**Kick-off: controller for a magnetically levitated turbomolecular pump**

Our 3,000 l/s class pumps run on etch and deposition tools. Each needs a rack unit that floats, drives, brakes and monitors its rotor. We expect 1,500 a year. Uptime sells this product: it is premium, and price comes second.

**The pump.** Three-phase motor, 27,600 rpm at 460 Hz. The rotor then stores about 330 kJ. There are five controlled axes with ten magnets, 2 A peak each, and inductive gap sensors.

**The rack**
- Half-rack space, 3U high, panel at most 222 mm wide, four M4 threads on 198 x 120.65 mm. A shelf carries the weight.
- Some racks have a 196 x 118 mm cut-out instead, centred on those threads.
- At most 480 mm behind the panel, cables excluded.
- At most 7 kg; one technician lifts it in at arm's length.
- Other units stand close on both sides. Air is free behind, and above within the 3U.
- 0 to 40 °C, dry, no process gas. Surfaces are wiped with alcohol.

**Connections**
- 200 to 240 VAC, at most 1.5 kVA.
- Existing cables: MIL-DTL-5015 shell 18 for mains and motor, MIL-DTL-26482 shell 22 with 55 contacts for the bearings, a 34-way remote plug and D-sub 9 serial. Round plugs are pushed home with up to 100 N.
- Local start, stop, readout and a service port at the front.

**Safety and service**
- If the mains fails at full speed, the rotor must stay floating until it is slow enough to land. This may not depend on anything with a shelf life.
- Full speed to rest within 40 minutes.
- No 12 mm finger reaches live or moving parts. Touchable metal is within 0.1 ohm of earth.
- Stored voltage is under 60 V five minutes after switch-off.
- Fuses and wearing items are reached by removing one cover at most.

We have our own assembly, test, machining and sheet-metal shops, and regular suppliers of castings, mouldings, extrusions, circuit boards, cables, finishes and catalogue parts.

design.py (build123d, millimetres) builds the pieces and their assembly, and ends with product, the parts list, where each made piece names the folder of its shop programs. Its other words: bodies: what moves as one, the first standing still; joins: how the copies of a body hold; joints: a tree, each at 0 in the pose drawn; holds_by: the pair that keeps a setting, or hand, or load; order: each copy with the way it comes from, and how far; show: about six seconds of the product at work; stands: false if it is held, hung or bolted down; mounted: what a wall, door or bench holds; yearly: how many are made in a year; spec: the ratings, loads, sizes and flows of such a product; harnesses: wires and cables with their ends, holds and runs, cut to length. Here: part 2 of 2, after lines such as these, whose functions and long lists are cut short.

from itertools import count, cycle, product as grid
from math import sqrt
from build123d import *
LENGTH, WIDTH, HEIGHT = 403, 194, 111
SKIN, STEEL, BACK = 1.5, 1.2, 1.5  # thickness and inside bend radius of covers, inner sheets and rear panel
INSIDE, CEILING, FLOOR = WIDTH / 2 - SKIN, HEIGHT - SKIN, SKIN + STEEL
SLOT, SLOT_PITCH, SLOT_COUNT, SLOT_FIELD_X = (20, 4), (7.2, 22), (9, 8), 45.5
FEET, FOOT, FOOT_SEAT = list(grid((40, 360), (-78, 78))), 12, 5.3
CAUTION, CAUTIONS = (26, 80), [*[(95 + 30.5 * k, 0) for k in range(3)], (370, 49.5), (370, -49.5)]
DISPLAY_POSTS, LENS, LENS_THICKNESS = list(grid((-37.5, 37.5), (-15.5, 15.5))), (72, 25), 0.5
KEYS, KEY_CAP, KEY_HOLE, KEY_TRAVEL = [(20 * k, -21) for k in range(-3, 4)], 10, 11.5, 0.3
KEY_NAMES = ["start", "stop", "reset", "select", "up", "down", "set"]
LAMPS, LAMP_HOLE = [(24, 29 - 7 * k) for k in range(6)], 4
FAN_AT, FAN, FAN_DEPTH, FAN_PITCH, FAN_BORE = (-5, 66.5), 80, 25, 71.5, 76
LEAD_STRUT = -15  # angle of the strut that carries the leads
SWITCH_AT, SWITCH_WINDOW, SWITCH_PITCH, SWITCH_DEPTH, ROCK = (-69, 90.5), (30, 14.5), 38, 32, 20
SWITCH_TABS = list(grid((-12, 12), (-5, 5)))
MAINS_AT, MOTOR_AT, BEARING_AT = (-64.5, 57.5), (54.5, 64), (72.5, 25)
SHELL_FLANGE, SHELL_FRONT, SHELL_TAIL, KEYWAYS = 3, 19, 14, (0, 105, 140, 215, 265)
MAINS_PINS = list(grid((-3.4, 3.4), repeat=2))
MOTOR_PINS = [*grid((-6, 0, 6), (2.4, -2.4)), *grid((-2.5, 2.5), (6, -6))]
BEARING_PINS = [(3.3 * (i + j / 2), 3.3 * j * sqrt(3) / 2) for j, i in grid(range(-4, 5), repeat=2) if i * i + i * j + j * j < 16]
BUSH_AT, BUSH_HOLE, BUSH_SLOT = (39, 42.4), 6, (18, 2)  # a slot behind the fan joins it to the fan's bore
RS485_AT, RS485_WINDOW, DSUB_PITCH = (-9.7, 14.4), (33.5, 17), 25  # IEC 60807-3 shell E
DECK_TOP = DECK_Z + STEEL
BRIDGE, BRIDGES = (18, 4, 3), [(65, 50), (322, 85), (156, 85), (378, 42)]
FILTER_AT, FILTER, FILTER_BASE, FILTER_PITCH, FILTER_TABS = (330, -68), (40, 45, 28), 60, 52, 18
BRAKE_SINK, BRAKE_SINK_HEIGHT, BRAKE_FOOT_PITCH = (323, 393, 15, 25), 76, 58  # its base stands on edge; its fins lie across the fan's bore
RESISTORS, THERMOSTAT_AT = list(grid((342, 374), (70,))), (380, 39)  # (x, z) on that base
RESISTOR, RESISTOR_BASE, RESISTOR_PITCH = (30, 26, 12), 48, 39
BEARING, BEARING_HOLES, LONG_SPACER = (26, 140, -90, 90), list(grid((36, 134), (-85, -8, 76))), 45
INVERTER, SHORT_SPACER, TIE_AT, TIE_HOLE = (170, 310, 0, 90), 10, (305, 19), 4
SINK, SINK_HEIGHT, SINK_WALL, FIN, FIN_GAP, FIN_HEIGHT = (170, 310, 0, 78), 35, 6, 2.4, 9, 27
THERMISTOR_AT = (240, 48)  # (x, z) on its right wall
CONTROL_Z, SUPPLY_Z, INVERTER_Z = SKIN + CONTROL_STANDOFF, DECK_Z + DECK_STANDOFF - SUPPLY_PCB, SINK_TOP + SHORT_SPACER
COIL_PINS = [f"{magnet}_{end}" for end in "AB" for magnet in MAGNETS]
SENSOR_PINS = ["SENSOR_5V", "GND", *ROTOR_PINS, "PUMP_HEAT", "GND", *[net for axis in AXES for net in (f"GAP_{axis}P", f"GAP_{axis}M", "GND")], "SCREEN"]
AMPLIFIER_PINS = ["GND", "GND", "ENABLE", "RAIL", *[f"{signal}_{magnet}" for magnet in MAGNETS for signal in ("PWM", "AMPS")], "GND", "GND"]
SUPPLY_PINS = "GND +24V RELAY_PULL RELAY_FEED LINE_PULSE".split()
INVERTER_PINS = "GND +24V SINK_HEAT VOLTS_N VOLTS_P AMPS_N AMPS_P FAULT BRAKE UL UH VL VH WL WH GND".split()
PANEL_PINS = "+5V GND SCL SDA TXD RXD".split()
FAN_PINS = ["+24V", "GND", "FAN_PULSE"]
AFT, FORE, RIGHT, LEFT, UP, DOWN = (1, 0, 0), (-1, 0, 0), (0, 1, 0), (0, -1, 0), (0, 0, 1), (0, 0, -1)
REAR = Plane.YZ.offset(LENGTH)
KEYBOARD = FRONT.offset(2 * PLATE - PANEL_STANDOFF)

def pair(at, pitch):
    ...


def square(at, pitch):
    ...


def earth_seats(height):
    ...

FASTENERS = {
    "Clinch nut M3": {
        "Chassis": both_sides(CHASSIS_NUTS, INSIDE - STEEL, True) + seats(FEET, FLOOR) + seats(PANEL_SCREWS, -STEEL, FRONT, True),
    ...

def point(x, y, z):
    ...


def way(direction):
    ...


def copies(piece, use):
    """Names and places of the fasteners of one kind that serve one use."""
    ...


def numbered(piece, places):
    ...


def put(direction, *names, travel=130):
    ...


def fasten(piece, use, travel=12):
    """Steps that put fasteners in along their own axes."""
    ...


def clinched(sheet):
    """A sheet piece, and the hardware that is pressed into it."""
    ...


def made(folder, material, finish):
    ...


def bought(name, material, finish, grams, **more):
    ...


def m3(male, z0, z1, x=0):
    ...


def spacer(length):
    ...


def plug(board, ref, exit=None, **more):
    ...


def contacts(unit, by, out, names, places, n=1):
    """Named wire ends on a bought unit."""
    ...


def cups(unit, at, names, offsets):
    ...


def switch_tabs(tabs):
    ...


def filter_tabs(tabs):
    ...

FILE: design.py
def resistor_leads(n):
    return contacts("Brake resistor", "lead", UP, "12", [(x, BRAKE_SINK[3] + 9, z + RESISTOR[0] / 2) for x, z in pair(RESISTORS[n - 1], 6)], n)


def sensor_leads(unit, at, wall):
    return contacts(unit, "lead", FORE, "12", [(at[0] - 14, wall + 2, at[1] + z) for z in (-0.6, 0.6)])


def earth_ring(n, out=AFT):
    seat = earth_seats(0)[n - 1]
    return {"on": f"Earth stud-{n}", "by": "ring M4", "at": point(*seat.position), "out": way(out), "row": way(tuple(seat.z_axis.direction)), "after": "@rear"}


def tie(bridge, bundle, **more):
    return {"tie": "Deck-1", "at": point(*bridge, DECK_TOP + BRIDGE[2] + bundle / 2), "along": way(AFT), **more}


def run(*via, **more):
    return {"via": [point(*stop) if isinstance(stop, tuple) else stop for stop in via], **more}


def harness(name, after, ends, runs, **more):
    return {"name": name, "after": after, "ends": dict(zip("abc", ends)), "runs": runs, **more}


def wires(nets, first, second, gauge, colours, amps):
    return [[net, f"a.{a}", f"b.{b}", f"{gauge} {colour}", amps] for net, a, b, colour in zip(nets, first, second, cycle(colours.split()))]


def ribbon(nets):
    return [{"kind": f"ribbon {len(nets)}-way", "from": "a", "to": "b", "cores": [[net, str(n), str(n), "grey", 0.1] for n, net in enumerate(nets, 1)]}]


# Wiring
MAINS_WIRE, BUS_WIRE = "AWG16 600 V", "AWG18 600 V"
EARTH_WIRE = ["PE", "a.E", "c.1", f"{MAINS_WIRE} green-yellow"]
STRUT = REAR.location * Pos(*FAN_AT, FAN_DEPTH - 1.5) * Rot(Z=LEAD_STRUT)
SENSOR_CUPS = [f"S{n + 1}" for n in range(len(SENSOR_PINS))]
HARNESSES = [
    # The receptacles are wired on the bench; shrink sleeves keep a wire in place if its solder joint breaks
    harness("Inlet leads", "Mains contacts-1", [cups("Mains contacts", MAINS_AT, "LEN", MAINS_PINS[1:]), switch_tabs(SWITCH_TABS[:2]), earth_ring(1, LEFT)],
            [run("a", 20, "y", cover="shrink"), run("y", 70, (357, -72, 62), (348, -86, 74), (344, -84, 88), "b"), run("y", 60, (357, -70, 50), (362, -76, 36), "c")],
            holds={"y": {"at": point(LENGTH - SHELL_TAIL - 21, *MAINS_AT), "along": way(FORE)}},
            wires=[*wires("LN", "LN", "LN", MAINS_WIRE, "brown blue", 7.5), EARTH_WIRE]),
    harness("Switch leads", "@rear", [switch_tabs(SWITCH_TABS[2:]), filter_tabs(square(FILTER_AT, FILTER_TABS)[2:])],
            [run("a", 40, (343, -63, 87), "b")], wires=wires("LN", "LN", "LN", MAINS_WIRE, "brown blue", 7.5)),
    harness("Filter leads", "@supply", [filter_tabs(square(FILTER_AT, FILTER_TABS)[:2]), plug("Supply", "J1")],
            [run("a", 75, (314, -68, 84), (298, -69, 84), (290, -69, 68), "b")], wires=wires("NL", "NL", "16", MAINS_WIRE, "blue brown", 7.5)),
    harness("Bus", "@supply", [plug("Supply", "J2"), plug("Inverter", "J1")],
            [run("a", 75, (294, -28, 66), (306, -14, 69), (312, 6, 68), "t", 90, (318, 46, 78), (313, 53, 103), "b", cover="twisted")],
            holds={"t": {"tie": "Inverter board-1", "at": point(INVERTER[1], TIE_AT[1], INVERTER_Z - 3), "along": way(RIGHT)}},
            wires=wires(["DC+", "DC-"], "14", "14", BUS_WIRE, "red black", 5)),
    harness("Motor leads", "Drive contacts-1", [cups("Drive contacts", MOTOR_AT, "UVWE", MOTOR_PINS), plug("Inverter", "J2", after="@rear"), earth_ring(2)],
            [run("a", 20, "y", cover="shrink"), run("y", 125, (340, 52, 76), (322, 42, 87), (313, 20, 92), (303, 11.5, 103), "b", cover="twisted"), run("y", 55, (360, 52, 50), (355, 48, 33), "c")],
            holds={"y": {"at": point(LENGTH - SHELL_TAIL - 21, *MOTOR_AT), "along": way(FORE)}},
            wires=[*wires("UVW", "UVW", "531", BUS_WIRE, "red white black", 5), EARTH_WIRE]),
    harness("Rear earth", "@rear", [earth_ring(4, (-1, 0, -1)), earth_ring(3)], [run("a", 85, (368, 86, 60), (356, 66, 38), "b")],
            wires=wires(["PE"], "1", "1", MAINS_WIRE, "green-yellow", 0)),
    harness("Brake leads", "@brake", [resistor_leads(2), resistor_leads(1), plug("Inverter", "J3")],
            [run("a", 65, (366, 34, 100), (345, 34, 102), "y", 33, (308, 32, 101), "c"), run("b", 25, "y")],
            holds={"y": {"at": point(326, 34, 101), "along": way(FORE)}},
            wires=[[net, f"{end}.{lead}", f"c.{pin}", "AWG22 silicone 600 V white", 0.3] for end in "ab" for net, lead, pin in (("DC+", 1, 1), ("CHOP", 2, 3))]),
    harness("Thermostat lead", "@deck", [sensor_leads("Thermostat", THERMOSTAT_AT, BRAKE_SINK[3]), plug("Control", "J10")],
            [run("a", 65, (352, 35, 41), (348, 52, 42), (349, 58, 30), "b")], wires=wires(["+24V", "RELAY_FEED"], "12", "12", "AWG24 PTFE", "white", 0.02)),
    harness("Thermistor lead", "Inverter board-1", [sensor_leads("Thermistor", THERMISTOR_AT, SINK[3]), plug("Inverter", "J5")],
            [run("a", 60, (192, 85, 46), "b")], wires=wires(["SINK_HEAT", "GND"], "12", "12", "AWG26", "black", 0.01)),
    harness("48 V", "@supply", [plug("Supply", "J3"), plug("Amplifier", "J1")],
            [run("a", 120, (52, -14, 68), (62, 12, 62), (56, 24, 45), (48, 8, 45), "b")], wires=wires(["+48V", "GND"], "12", "12", "AWG20", "orange black", 1.25)),
    harness("24 V", "@supply", [plug("Supply", "J4"), plug("Control", "J1")],
            [run("a", 95, (68, -2, 58), (90, 10, 46), (114, 14, 36), "b")], wires=wires(SUPPLY_PINS, count(1), count(1), "AWG22", "black red yellow white grey", 0.9)),
    harness("Inverter ribbon", "@deck", [plug("Control", "J4", AFT), plug("Inverter", "J4", FORE)],
            [run("a", 80, (164, 40, 30), (164, 40, 72), "b")], cables=ribbon(INVERTER_PINS)),
    harness("Amplifier ribbon", "Amplifier board-1", [plug("Control", "J3", AFT, after="@deck"), plug("Amplifier", "J2", AFT)],
            [run("a", 90, (145, 40, 30), (149, 40, 82), "b")], cables=ribbon(AMPLIFIER_PINS)),
    harness("Panel cable", "@deck", [plug("Control", "J2"), plug("Panel", "J1")], [run("a", 70, (106, 50, 38), "t", 95, (48, 54, 42), (44, 56, 66), (30, 52, 62), "b")],
            holds={"t": tie(BRIDGES[0], 3)}, wires=wires(PANEL_PINS, count(1), count(1), "AWG26", "red black yellow green blue white", 0.15)),
    harness("Levitation loom", "Levitation contacts-1", [
        cups("Levitation contacts", BEARING_AT, COIL_PINS + SENSOR_CUPS, BEARING_PINS[-len(COIL_PINS):] + BEARING_PINS),
        plug("Amplifier", "J3"), plug("Control", "J6", after="@rear")],
            [run("a", 75, (350, 81, 33), "t", 165, (240, 87, 31), "u", 75, (120, 86, 35), "b", cover="ties"), run("a", 45, "c", cover="twisted")],
            holds={name: tie(bridge, 8, after="@rear") for name, bridge in zip("tu", BRIDGES[1:])},
            wires=wires(COIL_PINS, COIL_PINS, count(1), "AWG24", "violet", 1)
            + [[net, f"a.S{n}", f"c.{n}", "AWG26 grey", 0.05] for n, net in enumerate(SENSOR_PINS, 1)]),
    # Its plug goes in through the fan's bore; the wires slide along the slot and into the slit bushing
    harness("Fan lead", "Fan-1", [
        contacts("Fan", "lead", tuple(STRUT.x_axis.direction), "123", [(STRUT * Pos(16, y)).position for y in (1.5, -1.5, 0)]), plug("Control", "J5")],
            [run("a", 90, (426.5, 35, 56), (421, 38.5, 50), (412, 39, 43), (LENGTH, *BUSH_AT), (396, *BUSH_AT), "t", 50, (362, 47, 35), (360, 58, 31), "b")],
            holds={"t": tie(BRIDGES[-1], 3)}, wires=wires(FAN_PINS, "123", "123", "AWG24", "red black yellow", 0.1)),
]

PAINT, ALUMINIUM, GALVANISED = "#dddcd2 paint", "aluminium 5052-H32", "galvanised steel DX51D"
FAN_UNIT = "axial fan 80 x 25, 24 V 2.4 W, with pulse wire"
SWITCH_UNIT = "two-pole rocker switch with circuit breaker 250 V 10 A"
MAINS_UNIT = "box receptacle MIL-DTL-5015 shell 18, 4 pins, 250 V 13 A"
DRIVE_UNIT = "box receptacle MIL-DTL-5015 18-1S, 10 sockets"
LEVITATION_UNIT = "box receptacle MIL-DTL-26482 22-55S, 55 sockets"
KEY_UNIT = "tactile switch 12 x 12 with round cap"
KEY_SWITCHES, KEY_CAPS = numbered("Key switch", KEYS), numbered("Key", KEYS)
PANEL_PARTS = ["Display-1", "RS232 socket-1", *numbered("Lamp", LAMPS)]
SHELLS_AND_INSERTS = [("Mains inlet-1", "Mains contacts-1"), ("Drive socket-1", "Drive contacts-1"), ("Levitation socket-1", "Levitation contacts-1")]
LABELS = [*numbered("Caution label", CAUTIONS), "Voltage label-1", "Warning label-1"]

product = {
    "name": "Turbomolecular pump controller",
    "yearly": 1500,
    "pieces": {
        "Chassis": made("chassis", GALVANISED, "zinc steel"),
        "Rear panel": made("rear_panel", GALVANISED, PAINT),  # its earth stud and screw seats are masked bare
        "Deck": made("deck", GALVANISED, "zinc steel"),
        "Cover": made("cover", ALUMINIUM, PAINT),
        "Side panel": made("side_panel", ALUMINIUM, PAINT),
        "Front panel": made("front_panel", ALUMINIUM, PAINT),
        "Fascia": made("fascia", ALUMINIUM, PAINT),
        "Overlay": made("overlay", "polyester film", "#c9cac4 plastic"),
        "Display window": made("display_window", "PC", "clear"),
        "Caution label": made("caution_label", "polyester film", "white plastic"),
        "Voltage label": made("voltage_label", "polyester film", "white plastic"),
        "Warning label": made("warning_label", "polyester film", "black plastic"),
        "Heat sink": made("heat_sink", "aluminium 6063-T6", "aluminium"),
        "Brake sink": made("brake_sink", "aluminium 6063-T6", "aluminium"),
        "Insulator": made("insulator", "PC V0", "black plastic"),
        **{f"{name} board": made(f"{name.lower()}_board", "FR4", "#14502d plastic") for name in ("Supply", "Inverter", "Amplifier", "Control", "Panel")},
        # These three lie on thermal grease, and their leads go on through the boards
        "Power module": bought("three-phase IGBT module 600 V 18 A, SDIP-25L", "epoxy moulding compound", "black plastic", 14),
        "Brake transistor": bought("IGBT 900 V 28 A, TO-247 with insulating pad", "epoxy moulding compound", "black plastic", 6),
        "Rectifier": bought("bridge rectifier 800 V 25 A, in-line", "epoxy moulding compound", "black plastic", 7),
        "Thermistor": bought("NTC thermistor 10k in a ring lug", "copper", "tin", 2),
        "Noise filter": bought("mains EMI filter 250 V 10 A", "steel DC01", "zinc steel", 130),  # its tabs are insulated from its earthed can
        "Choke": bought("DC link choke 8 mH 6.5 A, EI 66, with solder pins", "electrical steel M400-50A", "blackened steel", 880),
        # Each takes 96 W at 380 V, on thermal grease
        "Brake resistor": bought("thick-film resistor 1500 ohm, 200 W on an 85 C base, with leads", "epoxy moulding compound", "black plastic", 35),
        "Thermostat": bought("thermostat 110 C, normally closed, in a ring lug", "copper", "tin", 2),
        "Fan": bought(FAN_UNIT, "PBT-GF30 V0", "black plastic", 70),
        "Fan rotor": bought(FAN_UNIT, "PBT-GF30 V0", "black plastic", 40),
        "Guard": bought("wire finger guard 80", "mild steel S235", "chrome", 16),
        "Power switch": bought(SWITCH_UNIT, "PBT-GF30 V0", "black plastic", 50, threads=[m3(False, -BACK, -9, x) for x, _ in pair((0, 0), SWITCH_PITCH)]),
        "Rocker": bought(SWITCH_UNIT, "PBT-GF30 V0", "black plastic", 2),
        # Each moulded insert is drawn in one with its plated contacts
        "Mains inlet": bought(MAINS_UNIT, "aluminium A380", "#3a3c40 paint", 22),
        "Mains contacts": bought(MAINS_UNIT, "PBT-GF30 V0", "black plastic", 13),
        "Drive socket": bought(DRIVE_UNIT, "aluminium A380", "#5a6040 paint", 22),
        "Drive contacts": bought(DRIVE_UNIT, "PBT-GF30 V0", "#a89a78 plastic", 18),
        "Levitation socket": bought(LEVITATION_UNIT, "aluminium A380", "#55544e paint", 22),
        "Levitation contacts": bought(LEVITATION_UNIT, "PBT-GF30 V0", "#3c4452 plastic", 28),
        "Remote socket": bought("34-way rectangular connector, right angle", "PBT-GF30 V0", "#1f3a96 plastic", 14),
        "RS485 socket": bought("D-sub 9 socket, right angle", "steel DC01", "copper", 10),
        "RS232 socket": bought("D-sub 9 socket, straight", "steel DC01", "zinc steel", 8, threads=[m3(False, -9, -3, x) for x, _ in pair((0, 0), DSUB_PITCH)]),
        "Dust cap": bought("dust cap for D-sub 9", "LDPE", "#6a7080 plastic", 0.3),
        "Blanking plug": bought("snap-in hole plug 22", "PA6", "black plastic", 1.5),
        "Grommet": bought("slit snap bushing 6", "PA6", "black plastic", 0.2),
        "Display": bought("LCD module 16 x 2, 5 V, backlit, on threaded posts", "glass", "#7c9a48 plastic", 30,
                          threads=[{"male": False, "d": 2.5, "pitch": 0.45, "from": [*at, 0], "to": [*at, 4.1]} for at in DISPLAY_POSTS]),
        "Key switch": bought(KEY_UNIT, "PA6", "black plastic", 1),
        "Key": bought(KEY_UNIT, "PA6", "grey plastic", 0.6),
        "Lamp": bought("LED 3 mm green on a spacer", "PC", "green plastic", 0.3),
        "Foot": bought(f"screw-on rubber foot 18 x {FOOT}", "rubber", "black rubber", 3),  # a moulded-in steel washer takes the screw
        **{f"Clinch nut M{d}": {"bought": f"CLINCH M{d}"} for d in (3, 4)},
        **{name: {"bought": name.replace("Standoff", "STANDOFF")} for name in FASTENERS if name.startswith("Standoff")},
        **{name: {"bought": name.replace("Screw", "ISO7045"), "finish": "nickel"} for name in FASTENERS if name.startswith("Screw")},
        "Stud M3": {"bought": "STUD M3x10"},
        "Earth stud": {"bought": "STUD M4x10"},
        "Earth screw": {"bought": "ISO7045 M4x8", "finish": "brass"},
        "Countersunk screw": bought("small-head countersunk cross-recess screw M3 x 6, head 5", "bolt steel 23MnB4", "nickel", 0.4, threads=[m3(True, -1.3, -6)]),
        "Washer": {"bought": "ISO7089 M4"},
        "Toothed washer": bought("toothed lock washer DIN 6798 for M4", "spring steel", "zinc steel", 0.2),
        "Toothed washer M3": bought("toothed lock washer DIN 6798 for M3", "spring steel", "zinc steel", 0.1),
        "Nut M4": {"bought": "ISO4032 M4"},
        "Nut M3": {"bought": "ISO4032 M3"},
        "Short spacer": spacer(SHORT_SPACER),
        "Long spacer": spacer(LONG_SPACER),
    },
    "bodies": {"case": ["Chassis-1"], "rotor": ["Fan rotor-1"], "rocker": ["Rocker-1"], **{f"{name} key": [cap] for name, cap in zip(KEY_NAMES, KEY_CAPS)}},
    "joins": [
        # Self-clinching: the sheet flows into a groove under a knurl or flush head
        *[[name, f"{sheet}-1", "press"] for sheet in ("Chassis", "Rear panel", "Deck", "Fascia") for piece in FASTENERS for name, _ in copies(piece, sheet)],
        *[[label, "Cover-1", "glue"] for label in LABELS], ["Insulator-1", "Deck-1", "glue"],
        ["Overlay-1", "Fascia-1", "glue"], ["Display window-1", "Overlay-1", "glue"],
        *[[name, "Panel board-1", "solder"] for name in PANEL_PARTS + KEY_SWITCHES],
        ["Remote socket-1", "Control board-1", "solder"], ["RS485 socket-1", "Control board-1", "solder"],
        ["Power module-1", "Inverter board-1", "solder"], ["Brake transistor-1", "Inverter board-1", "solder"],
        ["Rectifier-1", "Supply board-1", "solder"], ["Choke-1", "Supply board-1", "solder"], ["Dust cap-1", "RS485 socket-1", "press"],
        *[[*receptacle, "press"] for receptacle in SHELLS_AND_INSERTS],
        ["Blanking plug-1", "Rear panel-1", "snap"], ["Grommet-1", "Rear panel-1", "snap"],
    ],
    "joints": [
        {"name": "fan", "type": "hinge", "on": "case", "moves": "rotor", "at": point(LENGTH, *FAN_AT), "axis": way(FORE)},
        {"name": "power", "type": "hinge", "on": "case", "moves": "rocker", "at": point(LENGTH, *SWITCH_AT), "axis": way(UP),
         "range": [0, ROCK], "holds_by": ["Power switch-1", "Rocker-1"]},
        *[{"name": name, "type": "slide", "on": "case", "moves": f"{name} key", "at": point(*KEYBOARD.from_local_coords(at)),
           "axis": way(AFT), "range": [0, KEY_TRAVEL]} for name, at in zip(KEY_NAMES, KEYS)],  # each switch's own dome returns its key
    ],
    "harnesses": HARNESSES,
    "order": [
        *clinched("Chassis"), put(DOWN, *numbered("Foot", FEET)), *fasten("Screw M3x8", "feet", 20),
        put(FORE, "Front panel-1"), *fasten("Countersunk screw", "front"),
        {"group": "keyboard", "steps": [
            {"put": ["Panel board-1"]}, put(FORE, *PANEL_PARTS), *fasten("Screw M2.5x5", "display"), *fasten("Screw M3x6", "RS232"),
            *[put(FORE, *key) for key in zip(KEY_SWITCHES, KEY_CAPS)]]},
        {"group": "fascia", "steps": [
            *clinched("Fascia"), put(FORE, "Overlay-1"), put(AFT, "Display window-1"), put(AFT, "@keyboard"), *fasten("Screw M3x6", "panel")]},
        put(FORE, "@fascia"), *fasten("Nut M3", "fascia", 22),
        {"group": "control", "steps": [{"put": ["Control board-1"]}, put(UP, "Remote socket-1", "RS485 socket-1")]},
        put(UP, "@control"), *fasten("Screw M3x8", "sockets"), *fasten("Screw M3x6", "control"),
        {"group": "brake", "steps": [{"put": ["Brake sink-1"]}, put(RIGHT, *numbered("Brake resistor", RESISTORS), "Thermostat-1"), *fasten("Screw M3x6", "brake")]},
        {"group": "deck", "steps": [
            *clinched("Deck"), put(UP, "Insulator-1", "Heat sink-1"), *fasten("Screw M3x8", "sink"),
            put(UP, "Power module-1", "Brake transistor-1"), *fasten("Screw M3x10", "power"),
            put(RIGHT, "Thermistor-1"), *fasten("Screw M3x6", "thermistor"),
            *fasten("Short spacer", "inverter"), put(UP, "Inverter board-1"), *fasten("Screw M3x6", "inverter"),
            put(UP, "Noise filter-1"), *fasten("Screw M3x6", "filter"), put(UP, "@brake"), *fasten("Screw M4x8", "brake")]},
        put(UP, "@deck"), *fasten("Screw M4x8", "deck"),
        {"group": "supply", "steps": [{"put": ["Supply board-1"]}, put(UP, "Rectifier-1", "Choke-1")]},
        put(UP, "@supply"), *fasten("Long spacer", "supply"), *fasten("Screw M3x8", "choke"), *fasten("Screw M3x6", "supply"), *fasten("Screw M3x10", "rectifier"),
        {"group": "rear", "steps": [
            *clinched("Rear panel"), put(FORE, "Power switch-1", "Rocker-1"), *fasten("Screw M3x6", "switch"),
            *[put(AFT, *receptacle) for receptacle in SHELLS_AND_INSERTS], put(AFT, "Blanking plug-1", "Grommet-1"), *fasten("Screw M3x8", "shells", 30)]},
        put(AFT, "@rear"), *fasten("Toothed washer M3", "rear"), *fasten("Screw M3x6", "rear"), put(AFT, "Dust cap-1"),
        *fasten("Toothed washer", "terminal"), *fasten("Washer", "terminal"), *fasten("Earth screw", "earth"),
        *fasten("Toothed washer", "earth"), *fasten("Nut M4", "earth"),
        put(AFT, "Fan-1", "Fan rotor-1"), put(AFT, "Guard-1"), *fasten("Washer", "fan"), *fasten("Toothed washer", "fan"), *fasten("Screw M4x35", "fan", 40),
        put(UP, "Amplifier board-1"), *fasten("Screw M3x6", "bearing"),
        put(LEFT, "Side panel-1"), put(RIGHT, "Side panel-2"), *fasten("Countersunk screw", "sides"),
        put(UP, "Cover-1"), *fasten("Screw M4x8", "cover"), *fasten("Countersunk screw", "cover"), put(UP, *LABELS),
    ],
    "show": [{"move": {"power": ROCK}, "seconds": 0.7}, {"light": True, "seconds": 0.4}, {"move": {"fan": 720}, "seconds": 1.2},
             {"move": {"start": KEY_TRAVEL, "fan": 1080}, "seconds": 0.4, "steady": True},
             {"move": {"start": 0, "fan": 1440}, "seconds": 0.4, "steady": True}, {"move": {"fan": 3960}, "seconds": 2.8, "steady": True}],
    # In use its panel is screwed to the corner tabs of a half-rack frame, cover up, and its feet, which stay within 3U, stand on a shelf.
    "stands": False,
    "mounted": ["Front panel-1"],
    "spec": {"size": [441, 131, 210], "volts": 200, "watts": 1300, "ip": 20, "range_c": [0, 40],
             "hot": dict.fromkeys(numbered("Brake resistor", RESISTORS), 100),  # while braking at 40 C: 193 W into a sink of 0.25 K/W
             "loads": [{"on": shell, "newtons": 100, "way": way(FORE)} for shell, _ in SHELLS_AND_INSERTS],  # a plug is pushed home
             "flows": [{"of": "air", "bar": 0.0004, "in": point(SLOT_FIELD_X, SLOT_PITCH[1] / 2, CEILING - 2), "out": point(LENGTH - 3, *FAN_AT)}],
             "mates": [["Front panel-1", "half-rack panel 3U"], ["Mains inlet-1", "MIL-DTL-5015 shell 18"], ["Drive socket-1", "MIL-DTL-5015 shell 18"],
                       ["Levitation socket-1", "MIL-DTL-26482 shell 22"], ["Remote socket-1", "34-way rectangular plug"],
                       ["RS485 socket-1", "D-sub 9"], ["RS232 socket-1", "D-sub 9"]]},
}
